We supply accessories to a large maker of above-ground pools, which reopens our prices every year.
It wants a cordless pool cleaning robot to sell beside its pools and spas.

1. We need 30,000 a year. This is a cheap-to-middle product, so cost weighs more than features. Bought parts should be common types with a second source.
2. It cleans flat floors of up to 10 m², under up to 2 m of water. It turns back at walls by itself, and must not keep retracing one line.
3. It runs for 30 minutes on a charge, with a 15 W drive at 7.4 V nominal.
4. It uses the customer's present charger: 8.4 V and 0.6 A through two cups, 20.5 mm apart, that take round contacts 7 mm across. Bare contacts must be dead in the water.
5. It is at most 300 mm long and 270 mm wide, and 250 mm high with every moving part at its highest.
6. It weighs at most 2.5 kg dry, so that a child or an older owner can carry it.
7. It catches sand of 0.2 mm and larger. Lifted out, it drains within 20 seconds and keeps the dirt inside.
8. The owner opens it and rinses it without tools. A repair shop can change the battery with ordinary screwdrivers.
9. Protection is IP68. It lives in chlorinated water of up to 35 °C.
10. It stops by itself when it jams or leaves the water.
11. The maker is a consumer-goods firm with a tool room, milling, turning, injection and blow moulding, thermoforming, plastic welding and final assembly. Its regular suppliers cover sheet metal, die casting, wire forming, fasteners, rubber, foam, textiles, extrusions and circuit boards.

---

## What the pool asks

At 2 m the water presses with 0.2 bar. A round pool of 10 m² is √(4 × 10/π) = 3.6 m across. The drive takes 15 W/7.4 V = 2.0 A, so 30 minutes use 1.0 Ah. On the deck the wheels carry 2.27 kg × 9.81 = 22 N. Lifted full of water, the lower body hangs on its fasteners with about 40 N, an estimate.

## Driving and turning back with one motor

| Question | Option | At the brief's limits | Result |
|---|---|---|---|
| Reversing | Driven wheels beside the pump | At least one more motor and one more sealed shaft at 2 m | Loses on cost |
| | Two pumps with fixed jets | A second motor, shaft seal and impeller, and a larger pod | Loses on cost |
| | One jet in a swivel head, released by a floating arch | One motor and no wall sensor, but small water forces | Chosen |
| Dry space | Sealed upper body | Over 1 L more air lifts 10 N and needs 1.2 kg more steel: 3.5 kg | Fails the mass limit |
| | Small dry pod in a flooded body | 0.65 L displaced | Chosen |
| Track | Fixed front wheel | Comes back on its own line | Loses |
| | Front fork with 6° each way | Each run bends | Chosen |

The pump sucks water through two floor slots, up through a filter and out of the head. The robot rolls away from the jet on free wheels.

While it moves, drag lays the arch back 55° and a short fin on the arch's hub holds the head's lower lug. At a wall the drag ends and the arch floats up. The lower lug is free, and the head turns until its upper lug meets the long fin at the other hub. The robot starts back, the arch leans the other way, and the head turns on until a short fin stops it. The lower lug's top lies 3 mm under the arch's axis, so it can't lever the arch up.

The wheelbase is 214.5 mm. At 6° the circle is 2 × 0.2145/tan 6° = 4.1 m, wider than the pool, so the robot meets a wall before it closes a circle.

## Water path and dirt

The slots are 7 mm wide, 128 mm long in front and 100 mm at the rear. Their lips stand 5 mm above the floor. At an estimated 39 L/min (0.65 L/s) the 2,500 mm² under the lips gives about 0.25 m/s. Silicone flaps close the slots when the pump stops.

The filter lies at the seam between the body halves, so opening the body exposes it. Its cloth has openings of 180 µm. Four umbrella valves drain the tray, each under a disc of cloth that holds the dirt back.

Suction can lift the filter's hub by 0.2 mm before the pod's toes stop it, enough to let a grain of 0.2 mm past. A silicone ring on the rim of the pod's well closes that gap, at the cost of one more part to rinse. Its lip is squeezed by 0.8 mm, so 0.8 − 0.2 = 0.6 mm is left when the hub lifts. It pushes shell and tray apart with an estimated 3 N, against the 40 N that the latches have to spare when new.

The grille leaves about 440 mm². The jet leaves at 0.65 L/s / 440 mm² = 1.5 m/s and pushes with 0.65 kg/s × 1.5 m/s = 1 N.

## Keeping the pod dry and the robot down

The pod is about 111 mm across and 62 mm deep. With its lid it displaces 0.65 L, or 6.4 N, more than its own estimated 4.4 N. Two steel bars of 70 × 22.2 × 22.2 mm weigh 0.54 kg, or 4.6 N under water, and keep the robot on the floor with at least 4.6 + 4.4 − 6.4 = 2.6 N, since the rest of it sinks too.

At 0.2 bar the lid takes 0.02 N/mm² × π × 56.5² = 200 N. Six screws stand 64 mm apart, with a 9 mm high rib from screw to screw over the seal. The groove is 1.55 mm deep for a 2 mm cord, a squeeze of 22 %. The motor hangs from the lid, with an aluminium plate between them that spreads its 5 W of heat over the wet lid.

## What moves each axis

- **Pump:** the motor gives 24 mN m at 4,000 rpm, or 10 W at the shaft, and 38 mN m at the 3 A limit. The impeller sits directly on it. Its load is still to be measured.
- **Head:** swirl on the vanes under its roof and a jet skewed by 6° turn it. The estimate is 27 mN m against 9 to 15 of friction.
- **Arch:** foam lifts it with an estimated 0.1 N. Its 13 mm pivots have 0.5 mm of play so that they don't bind.
- **Fork:** the jet's side push throws it from stop to stop.
- **Wheels:** they turn freely on fixed 4 mm pins in 4.3 mm bores, lubricated by water.

## Latches without tools

Each side has a hinged plate and a bail that hooks over two teeth of the shell. Shut, the bail is stretched by 1.1 mm and pulls with about 40 N. New, the pair gives 80 N against the 40 N of the flooded tray and the 3 N of the hub ring. Held stretched, polypropylene creeps and loses pull: what is left after long use at 35 °C is to be measured, and below 43 N for the pair the bails need thicker legs. The pull passes 1.7 mm inside the hinge, so the latch stays shut.

## Materials and processes at 30,000 a year

| Pieces | Material | Process | What it asks of the shape |
|---|---|---|---|
| Shell, tray, head, arch, latches, pod, control box, nose plate, filter frame, flap bars, trims, pivot caps, covers | ABS | Injection moulding | Draft; slides only for cross holes and undercuts |
| Bails | PP-GF30 | Injection moulding | A thin hoop that can stretch |
| Wheels, hub caps, rollers, fork, slip ring, bottom plate, impeller, slider, clips | Acetal | Injection moulding | Thin, even ribs |
| Light window | PC | Injection moulding | Gate on a hidden flange |
| Inlet flaps | Silicone | Die cutting | Flat sheet |
| Drain valves, hub ring | Silicone | Compression moulding | A barb that strips out; a lip without undercuts |
| Cleaning strip | EPDM | Extruded, cut to length | One section |
| Axles, hinge pins, studs | 316 stainless | Cold heading | Round, one head |
| Ballast | S235 steel | Sawn, powder coated | Plain bar under a welded cover |
| Heat spreader | Aluminium 5052 | Stamping | Flat |
| Filter cloth, float, pack pad | Fabric, foam | Die cutting | Flat |
| Circuit boards | FR4 | Board supplier, who coats the main board | A flat outline with holes for its screws or studs |

## Bought parts and wiring

The pack is two 18650 cells in series with 2,000 mAh. The motor is a 540 can. Screws, O-rings, XH connectors, the water sensor's pin header and the M8 plug are catalogue parts.

A magnet in the switch works a reed contact through the closed wall of the control box. That box is filled with resin and carries the two charging studs. One six-core lead runs from it to the pod through a potted entry. The charging current of 0.6 A stays under the M8 plug's 1.5 A. The lead and the motor's wires are long enough for the lid to lie beside the open cup.

## Assembly and service

1. Fit ballast, flaps, valves, fork, wheels, hub ring and filter to the tray.
2. Build the lid with seal, motor and impeller; fit board and pack in the cup; grease and seat the plugs; close the pod.
3. Fit slip ring, arch and head to the shell, then the controls and the pod from below.
4. Hang the latches, set the shell on and shut them.

For a new battery, a shop opens the latches, unscrews the M8 plug by hand, and takes out four pod screws and six lid screws. It greases the new pack's plug.

## Check against the brief

| Target | Verdict |
|---|---|
| Price | Not costed: parts, moulds and assembly are to be priced at 30,000 a year before release |
| Common bought parts | Missed in part: the motor's 316 shaft and its double-lip seal are specials. Each needs a second approved maker; will the buyer accept them on those terms? |
| 10 m², turning at walls, changing track | To be tested |
| 30 minutes, 15 W at 7.4 V | Met by calculation: 2.0 Ah/2.0 A = 60 minutes with a new, full pack; the charging diode leaves it somewhat short of full |
| Charger | Met: 7 mm heads, 20.5 mm apart |
| Dead contacts | A diode blocks the pack; to be tested |
| 300 × 270 × 250 mm | Met: 270 × 241 × 224 mm, latches shut and arch upright |
| 2.5 kg | Met: 2.27 kg |
| Sand of 0.2 mm | To be tested: the cloth's 180 µm openings hold it, and where the filter's hub can lift by 0.2 mm under suction, the hub ring's lip follows it with 0.6 mm of squeeze left |
| Draining in 20 s, dirt kept in | Estimated at 15 s; to be tested |
| Opening and battery change | Met: two latches open by hand and the filter lifts out; ten cross-head screws free the battery |
| IP68, 0.2 bar | To be tested |
| Chlorine at 35 °C | To be tested, above all on acetal and the nitrile shaft seal |
| Stop on a jam or out of water | By motor current; to be tested |

Three weak spots come with the single motor and stay open. Turning back depends on about 0.1 N of lift, so dirt in the arch's pivots can stop it; runs with sand must show whether the float needs more foam. The head has only about 27 − 15 = 12 mN m to spare over its friction; if grit uses that up, the grille's vanes need more skew. The shaft seal wears, and it alone keeps water out along the shaft; the buyer must say how long it has to last, and a wear test whether the lid needs a second one. A leak could short the lithium cells and end in fire or a burst pod, which I don't accept. A water sensor in the pod blocks charging and cuts the motor's plus, since brushes can't be coated. Its two bare pins hang from the main board and end 1 mm above the pod's floor, lower than the motor's tags at 1.8 mm; whether it trips in time is to be tested. All other live parts are coated: board and pack with acrylic lacquer that leaves the cells' vents free, the plugs' contacts with silicone-free contact grease. Silicone vapour in the closed pod would foul the motor's commutator and wear its brushes; whether the pod's silicone seal and the grease in the shaft seal give off enough to do so is to be tested. The pod also needs a relief valve, one more opening to keep tight; whether it lets out a failing cell's gas fast enough is to be tested.

## A way out for a failing cell's gas

This need is missed: the model that follows has no relief valve. To be worked out are its area for a failing cell's gas, a seat that stays tight at 0.2 bar, and its opening pressure. That must lie above the 0.14 bar that the pod's air gains between 20 and 60 °C, and below what the lid's screws hold. The valve holds up the release; the second makers must be found before bulk orders.

design.py (build123d, millimetres) builds the pieces and their assembly, and ends with product, the parts list, where each made piece names the folder of its shop programs. Its other words: bodies: what moves as one, the first standing still; joins: how the copies of a body hold; joints: a tree, each at 0 in the pose drawn; after: joints that move first; holds_by: the pair that keeps a setting, or hand, or load; stops: copies that meet at the end of a range; followers: pushed along until they touch; rolls: how it runs on the floor; cables: drawn only; order: each copy with the way it comes from, and how far; show: about six seconds of the product at work; comes_out: pulls right out; along: threaded on before the wire is fixed; bends: pressed aside as the other moves; in_place: wound, tied or threaded where it sits; limbs: a latch, tab or flap that bends as part of its piece; yearly: how many are made in a year; spec: the ratings, loads, sizes and flows of such a product; turn: leaves its place by turning; aside: pushed off its place meanwhile; drives: what moves each axis. Part 1 of 3:

FILE: design.py
"""Cordless pool cleaner: one pump, a swivelling jet head, and a floating arch that lets the head turn at each wall."""

import math
from functools import cache
from itertools import accumulate

from build123d import *

DRAFT = 1
WALL = 3
THIN = 2

# Body
SEAM_Z, FLOOR_Z = 65, 16.5
# The plan at the seam from nose to tail: x, y, the wall's lean up to the shoulder and down to the floor, and the heights at which shoulder and deck meet it.
PLAN = [(142.5, 0, 5, 13, 88, 77), (138, 34, 4.5, 12, 86, 76), (127, 60, 4, 11, 83, 76), (113.5, 81, 4.5, 9.5, 89, 79), (96.5, 97.5, 6, 7.5, 95, 84),
        (78, 106, 8, 6.5, 100.5, 90), (48.5, 115, 9.5, 6.5, 105.5, 96), (0, 120, 9.5, 6.5, 109, 100), (-49, 115.5, 9, 6.5, 105, 95), (-78, 108.5, 6, 5.5, 97, 87),
        (-99.5, 100.5, 3, 5, 88, 78), (-116.5, 82.5, 2.5, 4.5, 84, 75), (-125, 47, 2.5, 5.5, 87, 76), (-127.5, 0, 2.5, 6.5, 90, 78)]
FLOOR_ROUND = 4.5
CROWN_Z, CROWN_POWER, SHOULDER_ROUND = 116, 2.6, 3.5
DECK_Z, DECK_POWER, DECK_ROUND = 109.5, 2, 8
VALLEY = [(-140, 52, 64), (-110, 54, 80), (-60, 59, 98.5), (0, 62, 106.5), (60, 59, 100), (105, 56, 86.5), (155, 55, 56)]  # foot of the shoulders' inner slope
VALLEY_SLOPE = 33
TERRACES = [(1.4, 12, [[(160, 19), (128, 26.5), (99, 35), (72, 42.5), (62, 49), (54, 59), (50, 70)], [(-50, 70), (-56, 59), (-66, 50), (-92, 42), (-122, 35), (-145, 30)]]),
            (2.8, 15, [[(152, 6), (118, 17), (78, 28), (37, 37), (0, 41), (-45, 39), (-92, 31.5), (-121, 24), (-145, 16)]])]  # rise over the deck, round at its ends, half outline
SWITCH_PAD, SWITCH_PAD_RISE, SWITCH_PAD_R = [(71, 25.5), (112, 17.5)], 0.6, 8
VENTS, VENT = [(118, 16.8, -17), (-92, 31.5, 12)], (7, 2.4)  # x, y, angle; they let trapped air out
NECK_D, NECK_Z = 88, 114

# Arch, in its own plane
PIVOT_Z, TOWER_Y, ARCH_LEAN = 125, 97, 55
TOWER_TOP, TOWER_ROUND = (25.5, 7.5), 5.5  # half length, half width
TOWER_FOOT_Z, TOWER_FOOT = 99, (64, 99, 108.5, 84, 82)  # half length; outer edge at its ends and middle; inner edge likewise
PIVOT_D, PIVOT_BORE, PIVOT_END, PIVOT_PLAY = 13, 9.5, 113, 0.5
ARCH_OUT, ARCH_IN = (111, 98, 260, 52), (81.5, 67.5, 230, 26)  # half span, height, radius of the crown, of the corners
ARCH_T, ARCH_WEB, ARCH_RIM = 6, 3.4, 2.2
FLOAT_T, FLOAT_ENDS, FLOAT_COVER_T, FLOAT_FOAM_T, FLOAT_DRAIN_Y = 7.6, [(67, 50), (62.5, 100)], 1.5, 4, 53
FORK_GAP, CLIP_FROM, CLIP_TO, CLIP_T, RAIL_T, RAIL_W = 16, 21, 38, 10, 6.8, 2.2
DISC_D, DISC_Y, FIN_T, LONG_FIN, SHORT_FIN = 22, 80, 1.6, 13, 9.5
FIN_Y = 71.5  # the short fins end here, clear of the head's nose whatever the play
LONG_FIN_Y = 74  # it meets only the upper lug's tip, and so rises clear behind it whatever the play
CLIP_BARB = (4, 15)  # from the clip's lower end
CAP_L, CAP_H, POST_X, POST_W, POST_ENDS = 38, 13, 21, 6, (14, 19, 24)  # where the block starts, where its nub starts, where both end
POST_H = round(CLIP_FROM * math.cos(math.radians(ARCH_LEAN)) - CLIP_T / 2 * math.sin(math.radians(ARCH_LEAN)), 1)  # the clip lands here

# Head
HEAD_TURN = -3
HEAD_Z, HEAD_SEAM_Z, HEAD_TOP_Z, HEAD_CROWN_R, HEAD_FALL, HEAD_ROOF = 118, 128, 144.5, 420, 1, 2.9
HEAD_TAIL, HEAD_ARCS, HEAD_NOSE = -50, [(79, 32.3), (43.5, 77.7)], (66, 23.5)
GRILLE_W, VANES, VANE_T, VANE_L = 27, (-9, -4.3, 4.3, 9), 1.4, 12
VANE_SKEW = 6  # the jet leaves askew and helps the swirl to turn the head
HEAD_VENTS, HEAD_VENT_D = [(-44.7, -15), (-45.8, -7.5), (-46.1, 0), (-45.8, 7.5), (-44.7, 15)], 2.2
TRIM_EDGE = [(-39, 22.5), (-30, 32), (-17, 40.5), (-2, 43), (14, 39.5), (28, 32), (42, 27), (57, 25.5)]
TRIM_INSET, TRIM_SUNK, TRIM_T = 2.2, 1.2, 1.6
TABS, TAB_W, TAB_T, TAB_INSET, TAB_Z, BARB = (0.38, 0.62, 0.85), 8, 1, 3.4, 133, 0.75  # TABS: share of the way from tail to nose
UPPER_LUG, UPPER_LUG_Z = [(-12, -58.5), (-3.8, -70), (7.5, -77.8), (11, -77.8), (10, -69), (11, -58.5)], (133, 135.3, 138)
LOWER_LUG, LOWER_LUG_Z = [(-24, -55), (-23.3, -70), (-19, -76.2), (-10, -77.8), (-9.8, -69), (-9, -58)], 122  # its top lies near the arch's axis, so that it can't lever the arch up
TONGUE = (-24.5, -8.5)  # carries the lower lug on the head's top half, so that both stops keep their timing
HEAD_SCREWS = [(-30, 30), (-30, -30), (36, 35), (36, -35)]
DUCT_R, SWIRL_Z = 33, 127
THROAT_D, THROAT_Z, SPIGOT_D, SPIGOT_Z, PLATE_SCREW_R = 42, 100, 63.5, 109.4, 26.5
RING_BORE, RING_SEAT, RING_BEAD, RING_D, PLATE_T = 64, 68, 0.6, 78, 2.2
RING_SLIT = 4.5  # pinched shut, the ring passes the neck

# Latches
LATCH_X, LATCH_W, LATCH_R, LATCH_T = -4, 123, 250, 2.2
LATCH_FACE = [(26, 115.8), (48, 119.3), (SEAM_Z, 120.4), (80, 118.3), (100, 113.7)]  # height, y at its middle
RECESS_Y, RECESS_R, RECESS_ROUND = 104.5, 300, 4
BAIL_OUT, BAIL_IN, LEVER_TOP = (93.2, 440, 19), (49.5, 83.5, 340, 8), (47.8, 81.8, 340, 7)  # half width, height, radius of the crown, of the corners
LATCH_ROOF = (97, 290, 20)
BAIL_FOOT = [(49.5, 52), (52.5, 46), (60, 42.5)]
LEVER_WING, LEVER_FOOT = [(47.8, 51.5), (51.3, 44.8), (58.5, 41)], [(54, 36.8), (44, 33), (22, 31.4), (0, 31)]
LATCH_PIVOT, BAIL_PIVOT, HOOK = (110.7, 70.5), (107.5, 55), (110.9, 90)  # y, z; shut, the bail's pull passes 1.7 inside the hinge
BAIL_T, BAIL_FLANGE = 1.6, (6.6, 0.5)  # the flange's depth and set-back from the edge
BAIL_STRETCH, CLAW_W, CLAW_LIP = 1.1, 10, 0.7  # the bail is the latch's spring and is drawn free: shut, it is stretched this far and pulls with 40 N
HOOK_X, HOOK_W, HOOK_R, HOOK_RIB, HOOK_Z = 24, 12, 1.2, 2.4, (83.7, 88.4)
EAR_X, EAR_T, EAR_R, EAR_FOOT_Z, LATCH_SWING = 28, 4, 3.4, 36, 52.5
HINGE_D, HINGE_L, HINGE_HEAD, CHEEK_T, TRUNNION_D = 3, 11, (4.4, 1), 3, 4.5
HINGE_X = EAR_X + EAR_T / 2 + 0.3 + CHEEK_T  # under the pin's head
CLICK_X, CLICK_Y, CLICK_Z, CLICK_T, CLICK_BEAD = (25.05, 25.8), 106.2, (37, 46), 1.2, 1.5  # two fingers click over beads and let go at 10 N on the latch's foot

# Wheels
WHEEL_D, WHEEL_W, AXLE_D, AXLE_PLAY, AXLE_HEAD = 50, 14, 4, 0.3, (7, 1.5)
AXLE_Z, AXLE_SEAT = WHEEL_D / 2, AXLE_D - 0.05
FRONT_X, REAR_X = 116.5, -98
NOTCH_W, NOTCH_Z = 31, 50
TRAIL, STEER = 29.5, 6  # at either stop the robot runs a circle of 4 m, wider than its pool
KINGPIN_D, KINGPIN_Z, KINGPIN_L, FORK_IN, FORK_OUT, FORK_STOP = 4, (14.8, 58.3), 4.2, 7.9, 10.6, (21, 29)  # the stop's reach and top
KINGPIN_X = FRONT_X - TRAIL
NOSE_WELL_X, NOSE_WELL_Z = (82.3, 136), 54.5
REAR_WELL_Y, REAR_WELL = 63, [(60, 27.5), (76.5, 27.5), (92, 12.5), (115, 12.5)]  # y, radius
REAR_HUB, REAR_TYRE, REAR_CONE, REAR_SEAT, HUB_CAP_D, HUB_CAP_SEAT, HUB_BEAD = 63.6, (65, 74.5), 91, 85.6, 14, 12, 0.3
HUB_FINGERS, HUB_FINGER_W, HUB_FINGER_T, HUB_ROOT_R, HUB_GROOVE = 4, 3, 0.9, 0.3, 2.6  # the cap's fingers, and the depth of the wheel's groove
REAR_RINGS = (22.5, 19.5)  # radii of the beads on the cone
ROLLER_AT, ROLLER_D, ROLLER_W, ROLLER_EARS = (59.5, 74, 8.7), 14, 7, ((67, 70), (54.2, 60))
SHORT_AXLE, LONG_AXLE = 22, 35
FLUTES, FLUTE_Z = [(114, 67), (121, 54), (126, 41.5)], 28.5  # nose and side of each skid, height of the slot beside it
NOSE_PLATE_W, NOSE_PLATE_Z, NOSE_PLATE_X, NOSE_SCREWS = 66, 27.5, (80, 112), [(104, 26), (104, -26)]
NOSE_CONE = (123.6, 180, 23)  # x at z = 10, radius, lean

# Water path in the tray
INLET_X, INLET_W, INLET_Z, INLET_WALL, LIP_Z = 73, 7, 33, 2.5, 5  # the water sweeps under the lips at 0.25 m/s
INLETS = {1: (128, (-58, -20, 20, 58)), -1: (100, (-32, 32))}  # front and rear: length, y of the flap's screws
FLAP_SCREW_X, FLAP_T, BAR_W, BAR_T = 64.8, 0.5, 7, 2.5
COLLAR_D, COLLAR_H = 5.2, 0.4  # the bar's collars take the screws' force and squeeze the flap by 20 %
FLAP_X = (FLAP_SCREW_X - 4.7, INLET_X + INLET_W / 2 + 2)
STRIP_L, STRIP_T, STRIP_GRIP, STRIP_GROOVE = 130, 2, 6, 1.65  # the groove squeezes the strip by 20 %
STRIP_LIP, STRIP_WIPE = (0.9, 0.4), 0.3  # the lip's root and tip; it reaches this far past the floor, trails, and drags with 0.1 N
DRAINS = [(x, side * y) for x, y in ((-52, 78), (-99, 24)) for side in (1, -1)]  # they empty the lifted robot in 15 s
DRAIN_STEM, DRAIN_HOLES, DRAIN_HOLE, DRAIN_R, VALVE_D, VALVE_T = 4, 6, 6, 7.7, 26, 0.6
SCREEN_D, SCREEN_Z = 26, 24.5  # a mesh on a collar over each drain keeps the dirt in
BALLAST_Y, BALLAST_A, BALLAST_L, BALLAST_Z = 78, 22.225, 70, 44.5  # 7/8 inch square bar
WELD_SINK, CRUSH_H = 0.4, 0.9  # the cover is drawn on its weld ridge; welded, it sinks so far and its pips crush on the bar
WELL_R = 57
FILTER_T, FILTER_SEAT, FILTER_RIM, FILTER_RIB, MESH_T, SPOKES = 2.5, 1.5, 10, 3, 0.3, 6
FUNNEL_W, FUNNEL_H = 3, 4.5  # the hub's mouth leads the pod in from 5 aside
HUB_DROP, HUB_LIP = 1.5, 3.2  # the well's rim lies so far under the filter's hub; the hub ring's lip reaches so far past the rim

# Pod
POD_Z, LID_Z, POD_R, FLANGE_R, FLANGE_T = 22, 84, 53, 60.5, 4
SEAL_RING, POD_SCREW_R, POD_SCREW_D, POD_EAR_R, POD_EAR_ANGLES = (111, 2), 64, 7.5, 67, (60, 120, 240, 300)
MOTOR_D, MOTOR_L, MOTOR_BOSS, MOTOR_SCREW_Y, MOTOR_TAG_Y, MOTOR_TAG_L = 35.8, 50, (13, 4.5), 12.5, 11.8, 6  # standard 540 can
SHAFT_D, SHAFT_L, SHAFT_FLAT, FLAT_L = 3.175, 27, 2.7, 12
SPREADER_R, SPREADER_T, SPREADER_X = 49, 1.21, -22.5  # it takes the motor's 5 W to the wet lid; the can stays within 17 K of the pool
MOTOR_Z = LID_Z - SPREADER_T
LIP_SEAL, LIP_SEAL_Z = (10, 4), 90.5
IMPELLER_D, IMPELLER_HUB, BLADES, BLADE_T, BLADE_SWEEP, BLADE_Z = 40, (9, 98, 114), 3, 1.8, 96, (103.5, 108.5)
PACK_X, PACK, PAD = -28.5, (19, 68, 37.5), (14, 50, 5)  # two 18650 cells in a sleeve
BOARD_Z, BOARD_T, BOARD_R, BOARD_X, BOARD_END, BOARD_SCREWS = 36, 1.6, 50, 19.5, 40, [(26, 34), (26, -34)]
SOCKETS = {"Motor": (25.5, 19, 2), "Pack": (25.5, -18, 3), "Lead": (43, 0, 6)}  # x, y, ways
XH_PITCH, XH_W, XH_H, XH_MATED = 2.5, 5.75, 7, 9.8  # JST XH
ENTRY, ENTRY_D, ENTRY_DEPTH, LEAD_D = (34.5, -26), 8, 6, 3.5
SEAL_DEPTH, SCREW_RING, STUD_RING, RING_DEPTH = 1.55, (3, 1), (3.5, 1), 0.75  # the grooves squeeze their cords by 22 to 25 %
LID_SKIRT, LID_RIB = 7, (1.8, 4.5)  # they keep the lid flat under 2 m of water
LID_BEAM, BEAM_GAP, BEAM_RAMP = (2, 9), 4.3, (12, 6.5)  # a rib from screw to screw keeps the seal squeezed between them; it falls toward each head
POD_FLOOR = POD_Z + WALL
PACK_TOP = POD_FLOOR + PACK[2]
SACHET_AT, SACHET = (0, 38), (26, 18, 6)
WATER_AT, WATER_GAP = (33, 0), 1  # the water sensor's pins end so far above the pod's floor, lower than the motor's tags

# Controls
SLOT_X, SLOT_W, SLIDE, KNOB_L, KNOB_Z, KNOB_DRAFT = (77, 92.5), 9, 8, 5.6, 109.5, 3.5
SLIDER_W, SLIDER_Z, MAGNET_X, MAGNET = 13, (91.8, 93.8), 82, (4, 2)
SLOT_Z = SLIDER_Z[1] - 0.2
WINDOW_AT, WINDOW_D, WINDOW_Z = (80.5, 15), 8.6, 102.3
STUDS, STUD_HEAD, STUD_Z = [(103, 10.25), (103, -10.25)], (7, 2.6), 98.3
STUD_GROOVE = 6.5
STUD_D, STUD_L, STUD_THREAD, STUD_GRIP, STUD_BOSS = 3.5, 22, 5.5, 3, 7.5
BOX_X, BOX_Y, BOX_Z, BOX_EAR_Z, BOX_SCREWS = (66, 109.5), (-18, 22), (72.5, 86), (80, 82), [(92, -23.5), (92, 27.5)]
PANEL_Z, PANEL_T, PANEL_NOTCH, PANEL_PADS = 79.8, 1.2, (80, -8), [(86, -10 + 3.7 * k) for k in range(6)]  # the notch's inner corner, the wire pads
M8_AT, M8_D, M8_BACK, M8_THREAD, M8_PLUG_L = (74, BOX_Y[0], 78.5), 8, 7, (1.5, 9), 30  # M8 circular connector, IEC 61076-2-104
DETENT_X, DETENT_W, DETENT_Z = 104, 4.6, 88.5  # two arms of the slider snap over this post, at 4 N on the knob
ARM_Y, ARM_T, NOSE_R, NOSE_Y = 2.5, (1.5, 0.9), 1.2, 1.75
REED_AT = (MAGNET_X - SLIDE - 2.5, 3)  # beside the magnet's axis: 8 mT when on, 0.4 when off
BOX_ROOM = [(low + THIN, high - THIN) for low, high in (BOX_X, BOX_Y)]

# Pilot and clearance holes of the 2.9 and 3.5 tapping screws
PILOT, CLEAR, BOSS_D, PILOT_35, CLEAR_35 = 2.3, 3.2, 6.5, 2.8, 3.8

MIN, MAX, MID = Align.MIN, Align.MAX, Align.CENTER
SIDES = (-1, 1)


def polar(r, angles):
    return [(r * math.cos(math.radians(a)), r * math.sin(math.radians(a))) for a in angles]


POD_SCREWS, POD_EARS, PLATE_SCREWS = polar(POD_SCREW_R, range(30, 360, 60)), polar(POD_EAR_R, POD_EAR_ANGLES), polar(PLATE_SCREW_R, (60, 180, 300))
MOTOR_SCREWS = [(0, side * MOTOR_SCREW_Y) for side in SIDES]
CAP_SCREWS = [(a * POST_X, b * TOWER_Y) for b in SIDES for a in SIDES]
FLAP_SCREWS = [(end * FLAP_SCREW_X, y) for end, (_, ys) in INLETS.items() for y in ys]
LATCH_PLACES = [Location((LATCH_X, 0, 0), (0, 0, a)) for a in (0, 180)]  # latch features are drawn for the side at -y
TAN = math.tan(math.radians(DRAFT))


def level(z):
    return Plane.XY.offset(z)


def posts(spots, d, z0, z1, draft=DRAFT):
    """Round bosses or holes, d across at z0 and narrowing toward z1; a negative draft widens them."""
    r0, r1 = d / 2, d / 2 - abs(z1 - z0) * math.tan(math.radians(draft))
    planes = [Plane((x, y, z0), z_dir=(0, 0, z1 - z0)) for x, y in spots]
    return [Solid.make_cone(r0, r1, abs(z1 - z0), p) if draft else Solid.make_cylinder(r0, abs(z1 - z0), p) for p in planes]


def pilots(spots, d, z0, z1):
    """Cored holes for tapping screws, d across at half their depth."""
    return posts(spots, d + abs(z1 - z0) * math.tan(math.radians(0.6)), z0, z1, 0.6)


def rod(d, start, end):
    way = Vector(end) - Vector(start)
    return Solid.make_cylinder(d / 2, way.length, Plane(start, z_dir=way))


def bore(d, mouth, floor, lead=0.5):
    """A hole with a lead-in chamfer."""
    way = Vector(floor) - Vector(mouth)
    return rod(d, mouth, floor) + Solid.make_cone(d / 2 + lead + 0.2, d / 2, lead + 0.2, Plane(Vector(mouth) - way.normalized() * 0.2, z_dir=way))


def slab(xs, ys, z0, z1, draft=0.0, r=0.0):
    """A block over the ranges xs and ys at z0, narrowing toward z1; a negative draft widens it."""
    grow = abs(z1 - z0) * math.tan(math.radians(max(-draft, 0)))
    if grow:
        z0, z1 = z1, z0
    face = Face.make_rect(abs(xs[1] - xs[0]) + 2 * grow, abs(ys[1] - ys[0]) + 2 * grow, Plane((sum(xs) / 2, sum(ys) / 2, z0), (1, 0, 0), (0, 0, z1 - z0)))
    return tapered(face.fillet_2d(r + grow, face.vertices()) if r else face, z1 - z0, abs(draft))


def tapered(face, high, draft=DRAFT):
    """A level outline run up or down, narrowing as it goes."""
    with BuildPart() as body:
        add(Solid.extrude(face, (0, 0, high)))
        if draft:
            walls = [f for f in body.faces() if abs(f.normal_at().Z) < 0.5]
            add(body.solid().draft(walls, Plane((0, 0, face.center().Z), z_dir=(0, 0, high)), draft), mode=Mode.REPLACE)
    return body.solid()


def span(width, middle=0.0):
    return middle - width / 2, middle + width / 2


def both_sides(*shapes):
    return [*shapes, *(s.mirror(Plane.XZ) for s in shapes)]


def both_ends(*shapes):
    return [*shapes, *(s.mirror(Plane.YZ) for s in shapes)]


def at_latches(*shapes):
    return [s.moved(place) for place in LATCH_PLACES for s in shapes]


def crowned(half, top, crown_r, corner_r, bottom):
    """An upright outline with straight sides, an arched top and round upper corners."""
    with BuildSketch() as outline:
        with Locations((0, top - crown_r)):
            Circle(crown_r)
        with Locations((0, bottom)):
            Rectangle(2 * half, 200, align=(MID, MIN), mode=Mode.INTERSECT)
        fillet(outline.vertices().group_by(Axis.Y)[-1], corner_r)
    return outline.sketch


# ---------------------------------------------------------------- sculpted bodies; sink moves a body's skin inward

ROWS = PLAN[7:] + [(x, -y, *rest) for x, y, *rest in PLAN[-2:0:-1]] + PLAN[:7]  # once round, from the left side
SPOTS = [Vector(x, y) for x, y, *_ in ROWS]
RUN = [0, *accumulate((b - a).length for a, b in zip(SPOTS, SPOTS[1:] + SPOTS[:1]))]


def ring(points):
    return Wire([Edge.make_spline(list(points), periodic=True, parameters=RUN)])


INWARD = [Vector(0, 0, 1).cross(ring(SPOTS).edge().tangent_at(p)) for p in SPOTS]


def sectors(points):
    """The closed spline through the points, as the four control points of each span."""
    curve = ring(points).edge()
    slopes = [curve.derivative_at(p, 1) for p in points]
    return [(a, a + da * (t1 - t0) / 3, b - db * (t1 - t0) / 3, b)
            for a, b, da, db, t0, t1 in zip(points, points[1:] + points[:1], slopes, slopes[1:] + slopes[:1], RUN, RUN[1:])]


def cubic(a, b, c, d):
    """Control points of the curve through four evenly spaced points."""
    return a, (b * 18 - a * 5 - c * 9 + d * 2) / 6, (c * 18 - d * 5 - b * 9 + a * 2) / 6, d


def skinned(tracks, bands):
    """A body lofted once round through upright tracks of control points, flat at both ends; each band is a range of those points."""
    nets = list(zip(*(sectors(list(points)) for points in zip(*tracks))))
    patches = [Face.make_bezier_surface(net[i:j]) for net in nets for i, j in bands]
    caps = [Face(Wire([Edge.make_bezier(*net[k]) for net in nets])) for k in (0, -1)]
    return Solid(Shell(patches + caps)).fix()


def dome(top_z, power, edge_round, column, sink, lift=0.0, grow=0.0):
    """Leaning wall, rounded edge and crown in one body; column picks the edge's height from the plan."""
    tracks = []
    for spot, inward, row in zip(SPOTS, INWARD, ROWS):
        lean, edge_z, high = row[2] * (not grow), row[column] + lift, row[column] - SEAM_Z
        def wall(z):
            t = (z - SEAM_Z) / high
            return spot + inward * (sink * 1.03 - grow + lean * (t + t * t) / 2) + Vector(0, 0, z)
        rim = wall(edge_z)
        def roof(share):
            slope = (top_z + lift - edge_z) * power * share ** (power - 1) / math.hypot(rim.X, rim.Y)
            z = top_z + lift - (top_z + lift - edge_z) * share ** power - sink * math.hypot(1, slope)
            return Vector(rim.X * share, rim.Y * share, z)
        reach = max(edge_round - sink / 2, 1)
        corner = wall(roof(1).Z)
        below, first = wall(corner.Z - reach), 1 - reach / math.hypot(rim.X, rim.Y)
        base = wall(SEAM_Z - 15 * bool(grow))
        crown = [roof(first - (first - 0.25) * k / 3) for k in range(4)]
        crown[-1].Z = top_z + lift - sink - 0.8
        tracks.append([base, wall((base.Z + below.Z) / 2) * 2 - (base + below) / 2, below, corner, *cubic(*crown)])
    return skinned(tracks, [(0, 3), (2, 5), (4, 8)])


def deck(rise, sink, edge_round=DECK_ROUND, grow=1.2):
    return dome(DECK_Z, DECK_POWER, edge_round, 5, sink, rise, grow)


def terrace(rise, edge_round, runs, sink):
    """A raised field of the deck with sloping sides; it fades into the deck's rounded ends."""
    def outline(out, high):
        def spot(x, y, side):
            z = DECK_Z + rise - sink - (0.0017 if x > 0 else 0.002) * x * x - 0.0008 * y * y
            return Vector(x - math.copysign(out / 2, x) * (y > 45), side * (y + out - sink / 2), max(z + high, 46) if abs(high) < 10 else high)
        edges = [Edge.make_spline([spot(x, y, side) for x, y in run[::side]], parameters=list(accumulate(math.dist(a, b) + 1 for a, b in zip(run[::side][:1] + run[::side], run[::side]))))
                 for side in (1, -1) for run in runs[::side]]
        return Wire([e for a, b in zip(edges, edges[1:] + edges[:1]) for e in (a, Edge.make_line(a @ 1, b @ 0))])
    return Solid.make_loft([outline(4, 40), outline(4, -5.5), outline(-3, 3.5), outline(-3, 120)], ruled=True) & deck(rise, sink, edge_round, 0.5 - rise)


def valley(sink):
    """The room between the shoulders, down to the stepped deck."""
    run, drop = 1 / math.tan(math.radians(VALLEY_SLOPE)), sink / math.cos(math.radians(VALLEY_SLOPE))
    rails = [Edge.make_spline([Vector(x, side * (y + h * run), z + h - drop) for x, y, z in VALLEY], parameters=[r[0] for r in VALLEY])
             for side, h in ((1, -9), (1, 30), (-1, 30), (-1, -9))]
    faces = [Face.make_surface_from_curves(a, b) for a, b in zip(rails, rails[1:] + rails[:1])]
    cutter = Solid(Shell(faces + [Face(Wire.make_polygon([r @ t for r in rails])) for t in (0, 1)])).fix() - deck(0, sink)
    for field in TERRACES:
        cutter -= terrace(*field, sink)
    return cutter


def tower(side, sink):
    def outline(z, x, out_end, out_mid, in_end, in_mid):
        def p(u, v):
            return Vector(u, side * v, z - sink)
        x, out_end, out_mid, in_end, in_mid = x - sink / 3, out_end - sink, out_mid - sink, in_end + sink, in_mid + sink
        def edge(end, mid):
            return Edge.make_three_point_arc(p(-x, end), p(0, mid), p(x, end)) if end != mid else Edge.make_line(p(-x, end), p(x, end))
        plan = Face(Wire([edge(out_end, out_mid), Edge.make_line(p(x, out_end), p(x, in_end)), edge(in_end, in_mid), Edge.make_line(p(-x, in_end), p(-x, out_end))]))
        return plan.fillet_2d(TOWER_ROUND - sink, plan.vertices()).outer_wire()
    outer, inner = TOWER_Y + TOWER_TOP[1], TOWER_Y - TOWER_TOP[1]
    body = Solid.make_loft([outline(TOWER_FOOT_Z, *TOWER_FOOT), outline(PIVOT_Z, TOWER_TOP[0], outer, outer, inner, inner)], ruled=True)
    return body - rod(PIVOT_D + PIVOT_PLAY + 2 * sink, (0, side * 70, PIVOT_Z), (0, side * 120, PIVOT_Z))


@cache
def shell_body(sink=0.0):
    with BuildPart() as body:
        add(dome(CROWN_Z, CROWN_POWER, SHOULDER_ROUND, 4, sink))
        add(valley(sink), mode=Mode.SUBTRACT)
        add([tower(side, sink) for side in SIDES])
        add(posts([(0, 0)], NECK_D - 2 * sink, NECK_Z - sink, NECK_Z - 12, -10))
    return body.part


@cache
def tray_wall(sink=0.0, floor=FLOOR_Z):
    """The wall bulges toward the seam and rounds into the floor."""
    tracks, reach, top = [], FLOOR_ROUND - sink * 0.8, SEAM_Z + 0.5 * bool(sink)
    for spot, inward, row in zip(SPOTS, INWARD, ROWS):
        def wall(z):
            t = (SEAM_Z - z) / (SEAM_Z - FLOOR_Z)
            return spot + inward * (sink * 1.03 + row[3] * (0.2 * t + 0.8 * t * t)) + Vector(0, 0, z)
        corner, above = wall(floor + sink), wall(floor + sink + reach)
        tracks.append([corner + inward * reach, corner, above, wall((above.Z + top) / 2) * 2 - (above + wall(top)) / 2, wall(top)])
    return skinned(tracks, [(0, 3), (2, 5)])


def upright_edge(half, lean, inward):
    """Half a section of a wall that leans from the seam and is rounded at the floor."""
    def at(z, back=0.0):
        return half + (z - SEAM_Z) * lean - back * inward, z
    with BuildSketch() as section:
        with BuildLine():
            foot = ThreePointArc(at(FLOOR_Z + 5), at(FLOOR_Z + 1.8, 0.9), at(FLOOR_Z - 0.4, 3.5))
            Polyline(foot @ 1, at(10, 3.5), (0, 10), (0, 130), at(130), foot @ 0)
        make_face()
    return Plane.XZ * section.face()


def recess_back(sink=0.0):
    """What stays behind a latch: its face leans outward as it rises."""
    return Solid.revolve(upright_edge(RECESS_R - sink, TAN, 1), 360, Axis.Z).moved(Pos(0, RECESS_R - RECESS_Y))


def recess(sink=0.0):
    half = upright_edge(LATCH_W / 2 + 0.65 + sink, -TAN * 0.7, -1)
    return Solid.extrude(Pos(0, -80) * (half + half.mirror(Plane.YZ)).face(), (0, -60, 0)) - recess_back(sink)


def blended_recess():
    """The tray's recess, rounded in its corners and into the floor."""
    foot = FLOOR_Z - 0.6
    flare = (SEAM_Z - foot) * TAN
    with BuildSketch(level(foot)) as plan:
        with Locations((0, -115)):
            Rectangle(LATCH_W + 1.3 + 2 * flare, 50)
        with Locations((0, RECESS_R - RECESS_Y)):
            Circle(RECESS_R - flare, mode=Mode.SUBTRACT)
        fillet(plan.vertices(), RECESS_ROUND + flare)
    with BuildPart() as body:
        add([tapered(plan.sketch.face(), SEAM_Z + 1 - foot), slab(span(LATCH_W + 20), (-150, -80), foot - 2, foot)])
        fillet(body.faces().filter_by(Plane.XY).sort_by(Axis.Z)[1].inner_wires()[0].edges(), 5)
    return body.part


def rear_well(sink):
    sections = []
    for y, r in REAR_WELL:
        r, y, flare = r + sink, -y - sink * 0.4 * (y > REAR_WELL_Y), math.radians(4)
        top = [Vector(REAR_X + s * r * math.cos(flare), y, AXLE_Z + r * math.sin(flare)) for s in SIDES]
        feet = [Vector(p.X + s * (p.Z - 10) * math.tan(flare), y, 10) for s, p in zip(SIDES, top)]
        sections.append(Wire([Edge.make_three_point_arc(top[0], (REAR_X, y, AXLE_Z + r), top[1]), Edge.make_line(top[1], feet[1]), Edge.make_line(feet[1], feet[0]), Edge.make_line(feet[0], top[0])]))
    sections[0] = sections[0].moved(Location((0, WALL, 0)))
    return Solid.make_loft(sections, ruled=True) & slab((-150, -50), (-130, sink - REAR_WELL_Y + 0.3), 8, 70, DRAFT)


def nose_cone(sink):
    """The face behind the nose plate's aprons."""
    tip, r, lean = NOSE_CONE
    return posts([(tip - r, 0)], 2 * (r - sink / math.cos(math.radians(lean))), 10, 40, -lean)[0].rotate(Axis((tip - r, 0, 0), (0, 0, 1)), 180)


def nose_well(sink):
    with BuildPart() as well:
        add(slab((NOSE_WELL_X[0] - sink, NOSE_WELL_X[1] + 5 * sink), span(NOTCH_W + 2 * sink), NOSE_WELL_Z + sink * 0.85, 10, -DRAFT))
        if not sink:
            notch = slab((FRONT_X, 160), span(NOTCH_W + 2 * (NOSE_WELL_Z - NOTCH_Z) * TAN), NOTCH_Z, 10, -DRAFT)
            add(notch.fillet(2, notch.edges().filter_by(Axis.X).group_by(Axis.Z)[-1]))
    return well.part


def flute(x, y, sink):
    """A mouth in the lower front edge, beside a skid; its roof falls toward the rear."""
    points = [(y, 12), (y + 0.3, FLUTE_Z), (y + 3.3, FLUTE_Z), (y + 4, FLUTE_Z - 3.5), (y + 10.3, FLUTE_Z - 7), (y + 10.6, 12)]
    if sink:
        points = [(v + out * sink, z + up * sink) for (v, z), (out, up) in zip(points, ((-1, 0), (-1, 1), (0.8, 1), (0.8, 0.7), (1, 0.6), (1, 0)))]
    section = Face(Wire.make_polygon([(x - 22, -v, z) for v, z in points]))
    if not sink:
        section = section.fillet_2d(1.3, [v for v in section.vertices() if v.Z > 20])
    ramp = Face(Wire.make_polygon([(u - sink * 0.7, -y + 10, z + sink * 0.7) for u, z in ((x - 19, 11), (x - 1, 33), (x + 25, 33), (x + 25, 11))]))
    return Solid.extrude(section, (50, 0, 0)) & Solid.extrude(ramp, (0, -35, 0))


@cache
def tray_body(sink=0.0):
    with BuildPart() as body:
        add(tray_wall(sink))
        add(at_latches(recess(sink) if sink else blended_recess()), mode=Mode.SUBTRACT)
        add(both_sides(rear_well(sink)), mode=Mode.SUBTRACT)
        seat = slab((NOSE_PLATE_X[1] - sink, 160), span(NOSE_PLATE_W + 0.6 + 2 * sink), NOSE_PLATE_Z + 0.3 + sink, 15, -DRAFT)
        add(seat - nose_cone(0.2 + sink), mode=Mode.SUBTRACT)
        add(nose_well(sink), mode=Mode.SUBTRACT)
        for x, y in FLUTES:
            add(both_sides(flute(x, y, sink)), mode=Mode.SUBTRACT)
    return body.part


def seam_plan(inset):
    """The outline at the seam, with both latch recesses."""
    with BuildSketch() as notch:
        with Locations((0, -120)):
            Rectangle(LATCH_W + 1.3 + 2 * inset, 70)
        with Locations((0, RECESS_R - RECESS_Y)):
            Circle(RECESS_R - inset, mode=Mode.SUBTRACT)
    with BuildSketch() as plan:
        add(Face(ring(p + n * inset for p, n in zip(SPOTS, INWARD))))
        add(at_latches(notch.face()), mode=Mode.SUBTRACT)
    return plan.sketch


def latch_outline():
    return crowned(LATCH_W / 2 + 0.5, *LATCH_ROOF, 30)


def through_side(outline, start=80, depth=50):
    """An outline seen from the side, run outward along -y."""
    return Solid.extrude(Plane.XZ.offset(start) * outline.face(), (0, -depth, 0))


def latch_notch():
    return through_side(latch_outline(), depth=90) - recess_back(-0.6) - hooks()


# ---------------------------------------------------------------- shell and tray

def hollow(skin, room):
    """A body less the room inside it, where both stand on the seam."""
    faces = [*skin.faces(), *room.faces()]
    foot, *mouths = open_faces = [f for f in faces if f.geom_type == GeomType.PLANE and abs(f.center().Z - SEAM_Z) < 1e-4]
    return Solid(Shell([Face(foot.outer_wire(), [m.outer_wire() for m in mouths]), *(f for f in faces if f not in open_faces)]))


@cache
def shell_skin():
    with BuildSketch(level(80)) as pad:
        Polygon(*SWITCH_PAD[::-1], *[(x, -y) for x, y in SWITCH_PAD], align=None)
        fillet(pad.vertices(), SWITCH_PAD_R)
    with BuildSketch(level(86)) as lobes:  # its front stays level round the studs
        add(pad.sketch_local)
        Rectangle(300, STUD_GROOVE - 2, mode=Mode.SUBTRACT)
        fillet([v for v in lobes.vertices().group_by(Axis.X)[-1] if abs(v.Y) < STUD_GROOVE], 3.5)
    with BuildPart() as skin:
        add(shell_body())
        rise, edge_round, _ = TERRACES[-1]
        add(Solid.extrude(pad.sketch.face(), (0, 0, 40)) & deck(rise + SWITCH_PAD_RISE, 0, edge_round, 0.5 - rise))
        for outline in lobes.sketch.faces():
            lobe = tapered(outline, STUD_Z - 86, 5)
            add(lobe.fillet(1.1, lobe.faces().sort_by(Axis.Z)[-1].edges()))
    return skin.part


def pad_pockets():
    """They core out the level front of the switch pad."""
    x, y = STUDS[0]
    return both_sides(slab((SLOT_X[1] + 1, x), span(9, y + 1.3), STUD_Z - WALL, 85, -DRAFT, 2.5))


@cache
def shell_room():
    track = (SLOT_X[0] - 2 - SLIDE, SLOT_X[1])  # the slider's track and its two stops
    with BuildPart() as guide:
        add(slab((track[0] - THIN, track[1] + THIN), span(SLIDER_W + 4), SLIDER_Z[0] - 2, 112, -DRAFT))
        add(slab((track[0] - 0.22, track[1] - 0.18), span(SLIDER_W + 0.5), SLIDER_Z[0] - 3, SLIDER_Z[1]), mode=Mode.SUBTRACT)
        add(slab((track[1] - 1, track[1] + 2 * THIN), span(SLIDER_W - 2), SLIDER_Z[0] - 3, SLIDER_Z[0] + 0.3, DRAFT), mode=Mode.SUBTRACT)  # for the detent's arms
        add(slab((track[0], SLOT_X[0] - THIN), span(SLOT_W), SLOT_Z, 101, DRAFT), mode=Mode.SUBTRACT)
    pocket_wall = slab(span(LATCH_W + 5), (-140, -80), 60, 130, -0.6) - recess_back_inner() - recess()
    pocket_wall += [*hooks(), *[slab(span(HOOK_W + HOOK_RIB, side * HOOK_X), (-120, 0.7 - HOOK[0]), HOOK[1] + 4, 116, -0.6) for side in SIDES]]
    bosses = posts(POD_EARS, BOSS_D + 0.5, LID_Z + WALL, 115, -0.7) + posts(BOX_SCREWS, BOSS_D, BOX_EAR_Z[1], 110, -DRAFT)
    holes = pilots(POD_EARS, PILOT_35, LID_Z + WALL, LID_Z + WALL + 15.5) + pilots(BOX_SCREWS, PILOT, BOX_EAR_Z[1], BOX_EAR_Z[1] + 8.5)
    with BuildPart() as room:
        add(shell_body(WALL))
        add(pad_pockets())
        add([guide.part, *at_latches(pocket_wall), *(boss - hole for boss, hole in zip(bosses, holes))], mode=Mode.SUBTRACT)
    return room.part


def shell_openings():
    vents = [slab(span(VENT[0]), span(VENT[1]), 75, 105, -DRAFT).moved(Location((x, side * y, 0), side * angle)) for x, y, angle in VENTS for side in SIDES]
    return [*vents, slab(SLOT_X, span(SLOT_W), SLOT_Z, 110, -DRAFT), *posts([(0, 0)], RING_SEAT, NECK_Z + 1, NECK_Z - WALL - 1, 0), *posts([WINDOW_AT], WINDOW_D + 0.5, 90, 110, 0),
            *posts(STUDS, STUD_BOSS + 0.7, 86, 100, 0), *posts(CAP_SCREWS, CLEAR, PIVOT_Z - WALL - 1, PIVOT_Z + 1, 0)]


@cache
def make_shell():
    with BuildPart() as shell:
        add(hollow(shell_skin(), shell_room()))
        add(shell_openings() + at_latches(latch_notch()), mode=Mode.SUBTRACT)
    return shell.part


def recess_back_inner():
    return posts([(0, RECESS_R - RECESS_Y)], 2 * (RECESS_R - 1.9), 59, 131, 0.55)[0]


@cache
def hooks():
    """Two teeth that a bail's claws hook over, each between two ribs"""
    (y, z), r, foot = HOOK, HOOK_R, HOOK_Z[0]
    with BuildPart() as hook:
        with BuildSketch(Plane.YZ.offset(HOOK_X)):
            with BuildLine():
                crest = ThreePointArc((-y - r, z), (-y, z + r), (r * math.sin(0.6) - y, z + r * math.cos(0.6)))
                Polyline(crest @ 1, (0.55 - y, foot), (0.1 - y - r, foot), crest @ 0)
            make_face()
        extrude(amount=HOOK_W / 2 + 1, both=True)
        add([slab(span(HOOK_RIB, x), (0.1 - y - r, 2 - RECESS_Y), foot, 116, -0.6) for x in hook_ribs()])
        add(flange_gaps(), mode=Mode.SUBTRACT)
    return both_ends(*hook.solids())


def hook_ribs():
    return [HOOK_X + side * (HOOK_W + HOOK_RIB) / 2 for side in SIDES]


def flange_gaps():
    """Room over a hook's ribs for the flange of the bail"""
    roof = tapered(level(116) * Pos(0, 0.07) * latch_outline().face(), -16, 0.6).rotate(Axis.X, 90) - recess_back(-0.6)
    return [slab(span(HOOK_RIB + 1.4, x), (HOOK_Z[1], 110), 100, 116, -0.6).rotate(Axis.X, 90) & roof for x in hook_ribs()]


def latch_ears():
    """Each carries a hinge pin, and runs down the wall as a rib with the bead that the latch clicks behind"""
    y, z = LATCH_PIVOT
    with BuildSketch() as bead:
        with Locations((CLICK_X[0], -CLICK_Y)):
            Polygon((0, 0.4), (0, -0.4), (CLICK_BEAD, -2.7), (CLICK_BEAD, 2.7), align=None)
    with BuildPart() as ear:
        with BuildSketch(Plane.YZ.offset(EAR_X)):
            with Locations((-y, z)):
                Circle(EAR_R)
            Polygon((0.02 - y - EAR_R, z), (-y - EAR_R - 0.2, SEAM_Z), (-CLICK_Y - 2.5, EAR_FOOT_Z), (2.9 - RECESS_Y, EAR_FOOT_Z), (1.9 - RECESS_Y, SEAM_Z), (0.2 - RECESS_Y, SEAM_Z),
                    (-RECESS_Y, z - 3), (2.6 - y, z + 2.15), align=None)
        extrude(amount=EAR_T, both=True)
        add(slab(span(EAR_T, EAR_X), (-130, -90), SEAM_Z, 30, 0.6) + slab(span(EAR_T, EAR_X), (-130, -90), SEAM_Z, z + 5, 0.6), mode=Mode.INTERSECT)
        add(tapered(level(SEAM_Z) * bead.face(), EAR_FOOT_Z - SEAM_Z, 0.6))
        add(ear_bore(), mode=Mode.SUBTRACT)
    return both_ends(ear.part)


def ear_bore():
    y, z = LATCH_PIVOT
    return bore(HINGE_D + 0.2, (EAR_X + EAR_T / 2, -y, z), (EAR_X - EAR_T / 2 - 0.5, -y, z))


def skid(x, y):
    with BuildPart() as fin:
        with BuildSketch(Plane.XZ.offset(y - 1)):
            with BuildLine():
                ThreePointArc((x - 22, FLOOR_Z + 1), (x - 9, FLOOR_Z - 1), (x + 1, 24))
                Polyline((x + 1, 24), (x - 3, 24.5), (x - 9, 21), (x - 22, FLOOR_Z + 1))
            make_face()
        extrude(amount=1.2, both=True)
        add(slab((x - 30, x + 10), span(2.4, 1 - y), 25, 12, 1.5), mode=Mode.INTERSECT)
    return fin.part


def roller_ear(inner, outer):
    x, _, z = ROLLER_AT
    with BuildPart() as ear:
        with BuildSketch(Plane.XZ.offset(inner)):
            with Locations((x, z)):
                Circle(4.5)
            Polygon((x - 4.4, z - 0.8), (x + 4.4, z - 0.8), (x + 6.5, FLOOR_Z + 1), (x - 6.5, FLOOR_Z + 1), align=None)
        extrude(amount=outer - inner)
        add(slab(span(20, x), (-outer, -inner), FLOOR_Z + 1, 0, 0.6), mode=Mode.INTERSECT)
    return ear.part


def axle_bores():
    """Blind press seats of the rear and roller axles; their floors stop the pins where the wheels still have end play."""
    x, y, z = ROLLER_AT
    return [bore(AXLE_SEAT, (REAR_X, -REAR_WELL_Y, AXLE_Z), (REAR_X, LONG_AXLE - REAR_SEAT - AXLE_PLAY, AXLE_Z), 0.6),
            bore(AXLE_SEAT, (x, -ROLLER_EARS[0][1], z), (x, SHORT_AXLE - y - ROLLER_W / 2 - AXLE_PLAY, z))]


@cache
def make_tray():
    floor = FLOOR_Z + WALL
    with BuildPart() as room:
        add(tray_body(WALL))
        with BuildSketch(level(SEAM_Z - FILTER_T)):  # the filter's seat
            add(seam_plan(FILTER_SEAT))
        extrude(amount=FILTER_T + 1)
        add(posts([(KINGPIN_X, 0)], 9, KINGPIN_Z[1] + THIN, NOSE_WELL_Z, -DRAFT), mode=Mode.SUBTRACT)
    with BuildPart() as tray:
        add(tray_body())
        add(room.part, mode=Mode.SUBTRACT)
        add(posts([(0, 0)], 2 * (WELL_R + THIN), SEAM_Z - FILTER_T - HUB_DROP, floor - 1, -0.7))  # the pod's well
        gusset = slab((WELL_R + 0.5, 90), span(THIN + 0.4), floor - 1, SEAM_Z, 0.6) & Solid.make_cone(WELL_R + 23, WELL_R + 1, 36, level(floor - 1))
        add([gusset.rotate(Axis.Z, a) for a in range(45, 360, 90)])
        add(posts([(0, 0)], 2 * WELL_R, SEAM_Z - FILTER_T, floor, 0.7), mode=Mode.SUBTRACT)
        for end, (length, _) in INLETS.items():
            x = end * INLET_X
            add(slab(span(INLET_W + 2 * INLET_WALL, x), span(length + 2 * INLET_WALL), INLET_Z, floor - 1, -DRAFT, 4))
            add(slab(span(INLET_W + 2 * THIN, x), span(length + 2 * THIN), LIP_Z, FLOOR_Z + 1, -DRAFT, 4))
            add(slab(span(INLET_W, x), span(length), FLOOR_Z + 1.5, INLET_Z + 1, -DRAFT, 2), mode=Mode.SUBTRACT)
            add(slab(span(INLET_W, x), span(length), FLOOR_Z + 1.5, LIP_Z - 1, -DRAFT, 2), mode=Mode.SUBTRACT)
        add(posts(FLAP_SCREWS, BAR_W, INLET_Z, floor - 1, -DRAFT) + posts(NOSE_SCREWS, BOSS_D, FLOOR_Z + 10.5, floor - 1, -DRAFT))
        add(both_sides(ballast_pocket(), slab(span(9, REAR_X), (1 - REAR_WELL_Y, LONG_AXLE - REAR_SEAT + 3), AXLE_Z + 4.5, floor - 1, -DRAFT)))
        add(both_sides(slab(span(4, REAR_X), (WALL - REAR_WELL_Y, LONG_AXLE - REAR_SEAT), AXLE_Z - 4.4, FLOOR_Z - 1, -DRAFT, 1)), mode=Mode.SUBTRACT)  # cores the axles' bosses
        strip = [span(STRIP_GROOVE), span(STRIP_L + 0.2)]
        add(slab(span(STRIP_T + 2 * THIN), span(STRIP_L + 2 * THIN), FLOOR_Z - STRIP_GRIP, FLOOR_Z + 1, -0.6, 2) - slab(*strip, FLOOR_Z - STRIP_GRIP, FLOOR_Z + 2, 0.6))
        add(both_sides(*[skid(x, y) for x, y in FLUTES], *[roller_ear(*ys) for ys in ROLLER_EARS]))
        add(at_latches(*latch_ears()))
        add(pilots(FLAP_SCREWS, PILOT, INLET_Z, floor + 1) + pilots(NOSE_SCREWS, PILOT, FLOOR_Z, FLOOR_Z + 8.5), mode=Mode.SUBTRACT)
        add([kingpin_bore(NOSE_WELL_Z, KINGPIN_Z[1]), *both_sides(*axle_bores())], mode=Mode.SUBTRACT)
        add(posts(DRAINS, SCREEN_D, SCREEN_Z, floor - 1, -DRAFT))
        add(posts(DRAINS, SCREEN_D - 3.6, SCREEN_Z, floor), mode=Mode.SUBTRACT)
        with BuildSketch(level(FLOOR_Z)):
            with Locations(DRAINS):
                Circle(DRAIN_STEM / 2)
                with PolarLocations(DRAIN_R, DRAIN_HOLES):
                    Circle(DRAIN_HOLE / 2)
        extrude(amount=WALL, mode=Mode.SUBTRACT)
    return tray.part


def kingpin_bore(mouth, floor):
    return bore(KINGPIN_D + 0.2, (KINGPIN_X, 0, mouth), (KINGPIN_X, 0, floor))


def ballast_pocket():
    inner = [span(BALLAST_L + 0.6), span(BALLAST_A + 0.6, BALLAST_Y)]
    outer = [span(BALLAST_L + 5), span(BALLAST_A + 5, BALLAST_Y)]
    return slab(*outer, BALLAST_Z, FLOOR_Z + WALL - 1, -0.6, 2) - slab(*inner, FLOOR_Z + WALL, BALLAST_Z + 1, -0.6)

def make_nose_plate():
    """Wear plate round the front wheel, with an apron on each side of the notch and the fork's lower bearing."""
    low = FLOOR_Z - THIN
    with BuildPart() as plate:
        add(tray_wall(0, low))
        add(slab((NOSE_PLATE_X[0], 160), span(NOSE_PLATE_W), NOSE_PLATE_Z, low - 1, DRAFT), mode=Mode.INTERSECT)
        add(nose_cone(0) & slab((60, 160), span(100), FLOOR_Z, 40), mode=Mode.SUBTRACT)
        add(slab((KINGPIN_X + 4.5, 170), span(NOTCH_W + 1.4), 30, low - 1, -DRAFT), mode=Mode.SUBTRACT)
        top = KINGPIN_Z[0] + KINGPIN_L - 0.3
        add(posts([(KINGPIN_X, 0)], 7.5, top, FLOOR_Z, -DRAFT))
        add([kingpin_bore(top, low), *posts(NOSE_SCREWS, CLEAR, low, FLOOR_Z, 0)], mode=Mode.SUBTRACT)
    return plate.part


# ---------------------------------------------------------------- latches

def latch_body(sink=0.0):
    """All that lies behind a latch's curved face."""
    centre = LATCH_R - LATCH_FACE[2][1]
    with BuildPart() as body:
        with BuildSketch(Plane.YZ):
            with BuildLine():
                face = Spline([(sink - y, z) for z, y in LATCH_FACE])
                Polyline(face @ 1, (-70, LATCH_FACE[-1][0]), (-70, LATCH_FACE[0][0]), face @ 0)
            make_face()
        revolve(axis=Axis((0, centre, 0), (0, 0, 1)), revolution_arc=44)
    return body.solid().rotate(Axis((0, centre, 0), (0, 0, 1)), -22)


def rounded_rim(body, radius):
    face = max((f for f in body.faces() if f.normal_at().Y < -0.5), key=lambda f: f.area)
    return body.fillet(radius, face.outer_wire().edges())


def free_bail(inset, foot):
    top, crown_r, corner_r = BAIL_OUT
    return crowned(LATCH_W / 2 - inset, top - inset, crown_r - inset, corner_r - inset, foot)


def bail_outline():
    half, *top = BAIL_IN
    with BuildSketch() as outline:
        add(free_bail(0, 30))
        add(crowned(half, *top, 20), mode=Mode.SUBTRACT)
        with BuildLine():
            foot = Spline(BAIL_FOOT)
            Polyline(foot @ 1, (LATCH_W / 2 + 1, BAIL_FOOT[-1][1]), (LATCH_W / 2 + 1, 20), (half - 1, 20), (half - 1, BAIL_FOOT[0][1]), foot @ 0)
        cut = make_face(mode=Mode.PRIVATE)
        add([cut, cut.mirror(Plane.YZ)], mode=Mode.SUBTRACT)
    return outline.sketch


def pin_along_x(d, x0, x1, at):
    return rod(d, (x0, -at[0], at[1]), (x1, -at[0], at[1]))


def cheek(x0, x1, at, low, high, r=EAR_R):
    """A rib behind a latch's face with a round eye, drafted toward the body."""
    y, z = at
    with BuildPart() as rib:
        with BuildSketch(Plane.YZ.offset(x0 - 1)):
            with Locations((-y, z)):
                Circle(r)
            Polygon((-125, low), (-y + 0.3, z - r + 0.02), (-y + 0.3, z + r - 0.02), (-125, high), align=None)
        extrude(amount=x1 - x0 + 2)
        add(slab((x0 - 0.1, x1 + 0.1), span(90, 65), 119, 95, 0.75).rotate(Axis.X, 90), mode=Mode.INTERSECT)
    return rib.part & latch_body(1)


def bail_flange():
    """Stiffens the bail along its top, down both legs and between its claws."""
    depth, back = BAIL_FLANGE
    def frame(inset, foot, y, run):
        return tapered(level(y) * free_bail(inset, foot).face(), run, 0.6)
    hoop = frame(back, BAIL_PIVOT[1] + 5, 119, -22) - frame(back + BAIL_T - 0.1, 40, 96, 24)
    sill = slab(span(2 * hook_ribs()[0] - HOOK_RIB - 3), span(BAIL_T, BAIL_IN[1] + 1.1), 119, 105, 0.6)
    return [(rib.rotate(Axis.X, 90) & latch_body(1)) - latch_body(deep) for rib, deep in ((hoop, depth), (sill, depth - 1.5))]


def claw():
    """Its seat lies on the shell's tooth, and its lip hangs behind it."""
    y, z = HOOK[0], HOOK[1] - BAIL_STRETCH
    seat, top = z + HOOK_R, BAIL_OUT[0] - 1.6
    with BuildPart() as body:
        with BuildSketch(Plane.YZ.offset(HOOK_X)):
            Polygon((-116, seat - 4), (-y - HOOK_R - 0.1, seat - CLAW_LIP), (1.8 - y, seat - CLAW_LIP), (2.6 - y, seat), (2.6 - y, top - 0.1), (-116, top), align=None)
            with Locations((-y, z)):
                Circle(HOOK_R + 0.01, mode=Mode.SUBTRACT)
        extrude(amount=CLAW_W, both=True)
        add(slab(span(CLAW_W, HOOK_X), span(20, z), 117, 100, DRAFT).rotate(Axis.X, 90) & latch_body(1), mode=Mode.INTERSECT)
    return body.part


def make_bail():
    """Its legs spring apart over the latch's trunnions."""
    leg, eye_r = BAIL_IN[0] + 0.8, TRUNNION_D / 2 + 1.6
    with BuildPart() as bail:
        add(rounded_rim(latch_body() & through_side(bail_outline()), 0.9))
        add(latch_body(BAIL_T), mode=Mode.SUBTRACT)
        add(bail_flange())
        add(both_ends(claw(), cheek(leg, leg + CHEEK_T, BAIL_PIVOT, BAIL_PIVOT[1] - eye_r - 0.2, BAIL_PIVOT[1] + 34, eye_r)))
        add(both_ends(pin_along_x(TRUNNION_D + 0.2, leg - 1, leg + CHEEK_T + 1, BAIL_PIVOT)), mode=Mode.SUBTRACT)
    return bail.part


def click_finger():
    """Its notch sits on the ear's bead."""
    face, y = CLICK_X[1], -CLICK_Y
    notch, back = face - 0.55, face - CLICK_T
    with BuildPart() as finger:
        with BuildSketch(level(CLICK_Z[0] - 1)):
            Polygon((back - 0.1, -120), (face + 0.1, -120), (face, y - 1.3), (notch, y - 0.4), (notch, y + 0.35), (face, y + 1.2), (face, y + 1.4), (notch - 0.1, y + 2.8), (back + 0.05, y + 2.8), align=None)
        extrude(amount=CLICK_Z[1] - CLICK_Z[0] + 2)
        add(slab(span(20, face), CLICK_Z, 116, 100, 0.6).rotate(Axis.X, 90) & latch_body(1), mode=Mode.INTERSECT)
    return finger.part


def hinge_bore():
    y, z = LATCH_PIVOT
    return bore(HINGE_D - 0.05, (HINGE_X, -y, z), (HINGE_X - HINGE_L - 0.5, -y, z), 0.3)


def trunnion():
    r, shoulder = TRUNNION_D / 2, BAIL_IN[0] + 0.6
    tip = shoulder + CHEEK_T + 0.2
    return Plane((0, -BAIL_PIVOT[0], BAIL_PIVOT[1]), z_dir=(1, 0, 0)) * turned((0, shoulder - 4), (r + 0.9, shoulder - 4), (r + 0.8, shoulder), (r, shoulder), (r, tip - 0.6), (r - 0.6, tip), (0, tip))


def make_latch():
    half, top, crown_r, corner_r = LEVER_TOP
    with BuildSketch() as outline:
        add(crowned(half, top, crown_r, corner_r, LEVER_WING[0][1]))
        with BuildLine():
            wing = Spline(LEVER_WING)
            Spline([LEVER_WING[-1], *LEVER_FOOT, *[(-x, z) for x, z in LEVER_FOOT[-2::-1] + LEVER_WING[-1:]]])
            mirror(wing, Plane.YZ)
            Line(LEVER_WING[0], (-half, LEVER_WING[0][1]))
        make_face()
    with BuildPart() as latch:
        add(rounded_rim(latch_body() & through_side(outline.sketch), 0.9))
        add(latch_body(LATCH_T), mode=Mode.SUBTRACT)
        add(both_ends(slab(span(14, EAR_X), (-125, -114), top - 3, top - 0.4) & latch_body(0.6)))  # knuckle covers
        for x in (EAR_X - EAR_T / 2 - 0.3 - CHEEK_T, HINGE_X - CHEEK_T):
            add(both_ends(cheek(x, x + CHEEK_T, LATCH_PIVOT, LATCH_PIVOT[1] - 30, LATCH_PIVOT[1] + 4)))
        add(both_ends(cheek(half - 0.5 - CHEEK_T, half - 0.5, BAIL_PIVOT, BAIL_PIVOT[1] - 11, BAIL_PIVOT[1] + 22), trunnion(), click_finger()))
        add(both_ends(hinge_bore()), mode=Mode.SUBTRACT)
        add(slab(span(THIN), (36, 52), 118, 100, 0.7).rotate(Axis.X, 90) & latch_body(1) - recess_back(-0.02))  # the stop past centre
    return latch.part


# ---------------------------------------------------------------- arch; z runs up its legs, x out of its front face

def upright(x=0.0):
    return Plane.YZ.offset(x)


def arch_band(grow=0.0):
    with BuildSketch() as band:
        half, top, crown_r, corner_r = ARCH_OUT
        add(crowned(half + grow, top + grow, crown_r + grow, corner_r + grow, 0))
        half, top, crown_r, corner_r = ARCH_IN
        add(crowned(half - grow, top - grow, crown_r - grow, corner_r - grow, -5), mode=Mode.SUBTRACT)
    return band.sketch


def float_outline(grow):
    """The arch's thick middle section, between its two crown arcs."""
    with BuildSketch() as outline:
        for (_, top, crown_r, _), way, mode in ((ARCH_OUT, 1, Mode.ADD), (ARCH_IN, -1, Mode.SUBTRACT)):
            with Locations((0, top - crown_r)):
                Circle(crown_r + way * (grow + 0.6), mode=mode)
        ends = [(y + grow, z) for y, z in FLOAT_ENDS]
        Polygon(*ends, *[(-y, z) for y, z in ends[::-1]], align=None, mode=Mode.INTERSECT)
    return outline.face()


def lens(face, thick, radius=0.0):
    """An outline made thick on both sides of the arch's middle plane, with draft to each side."""
    land = 0.2
    body = Solid.extrude(level(-land) * face, (0, 0, 2 * land)).fuse(*[tapered(level(way * land) * face, way * (thick / 2 - land), 2) for way in SIDES])
    if radius:
        body = body.fillet(radius, [e for k in (0, -1) for e in body.faces().sort_by(Axis.Z)[k].edges()])
    return upright() * body
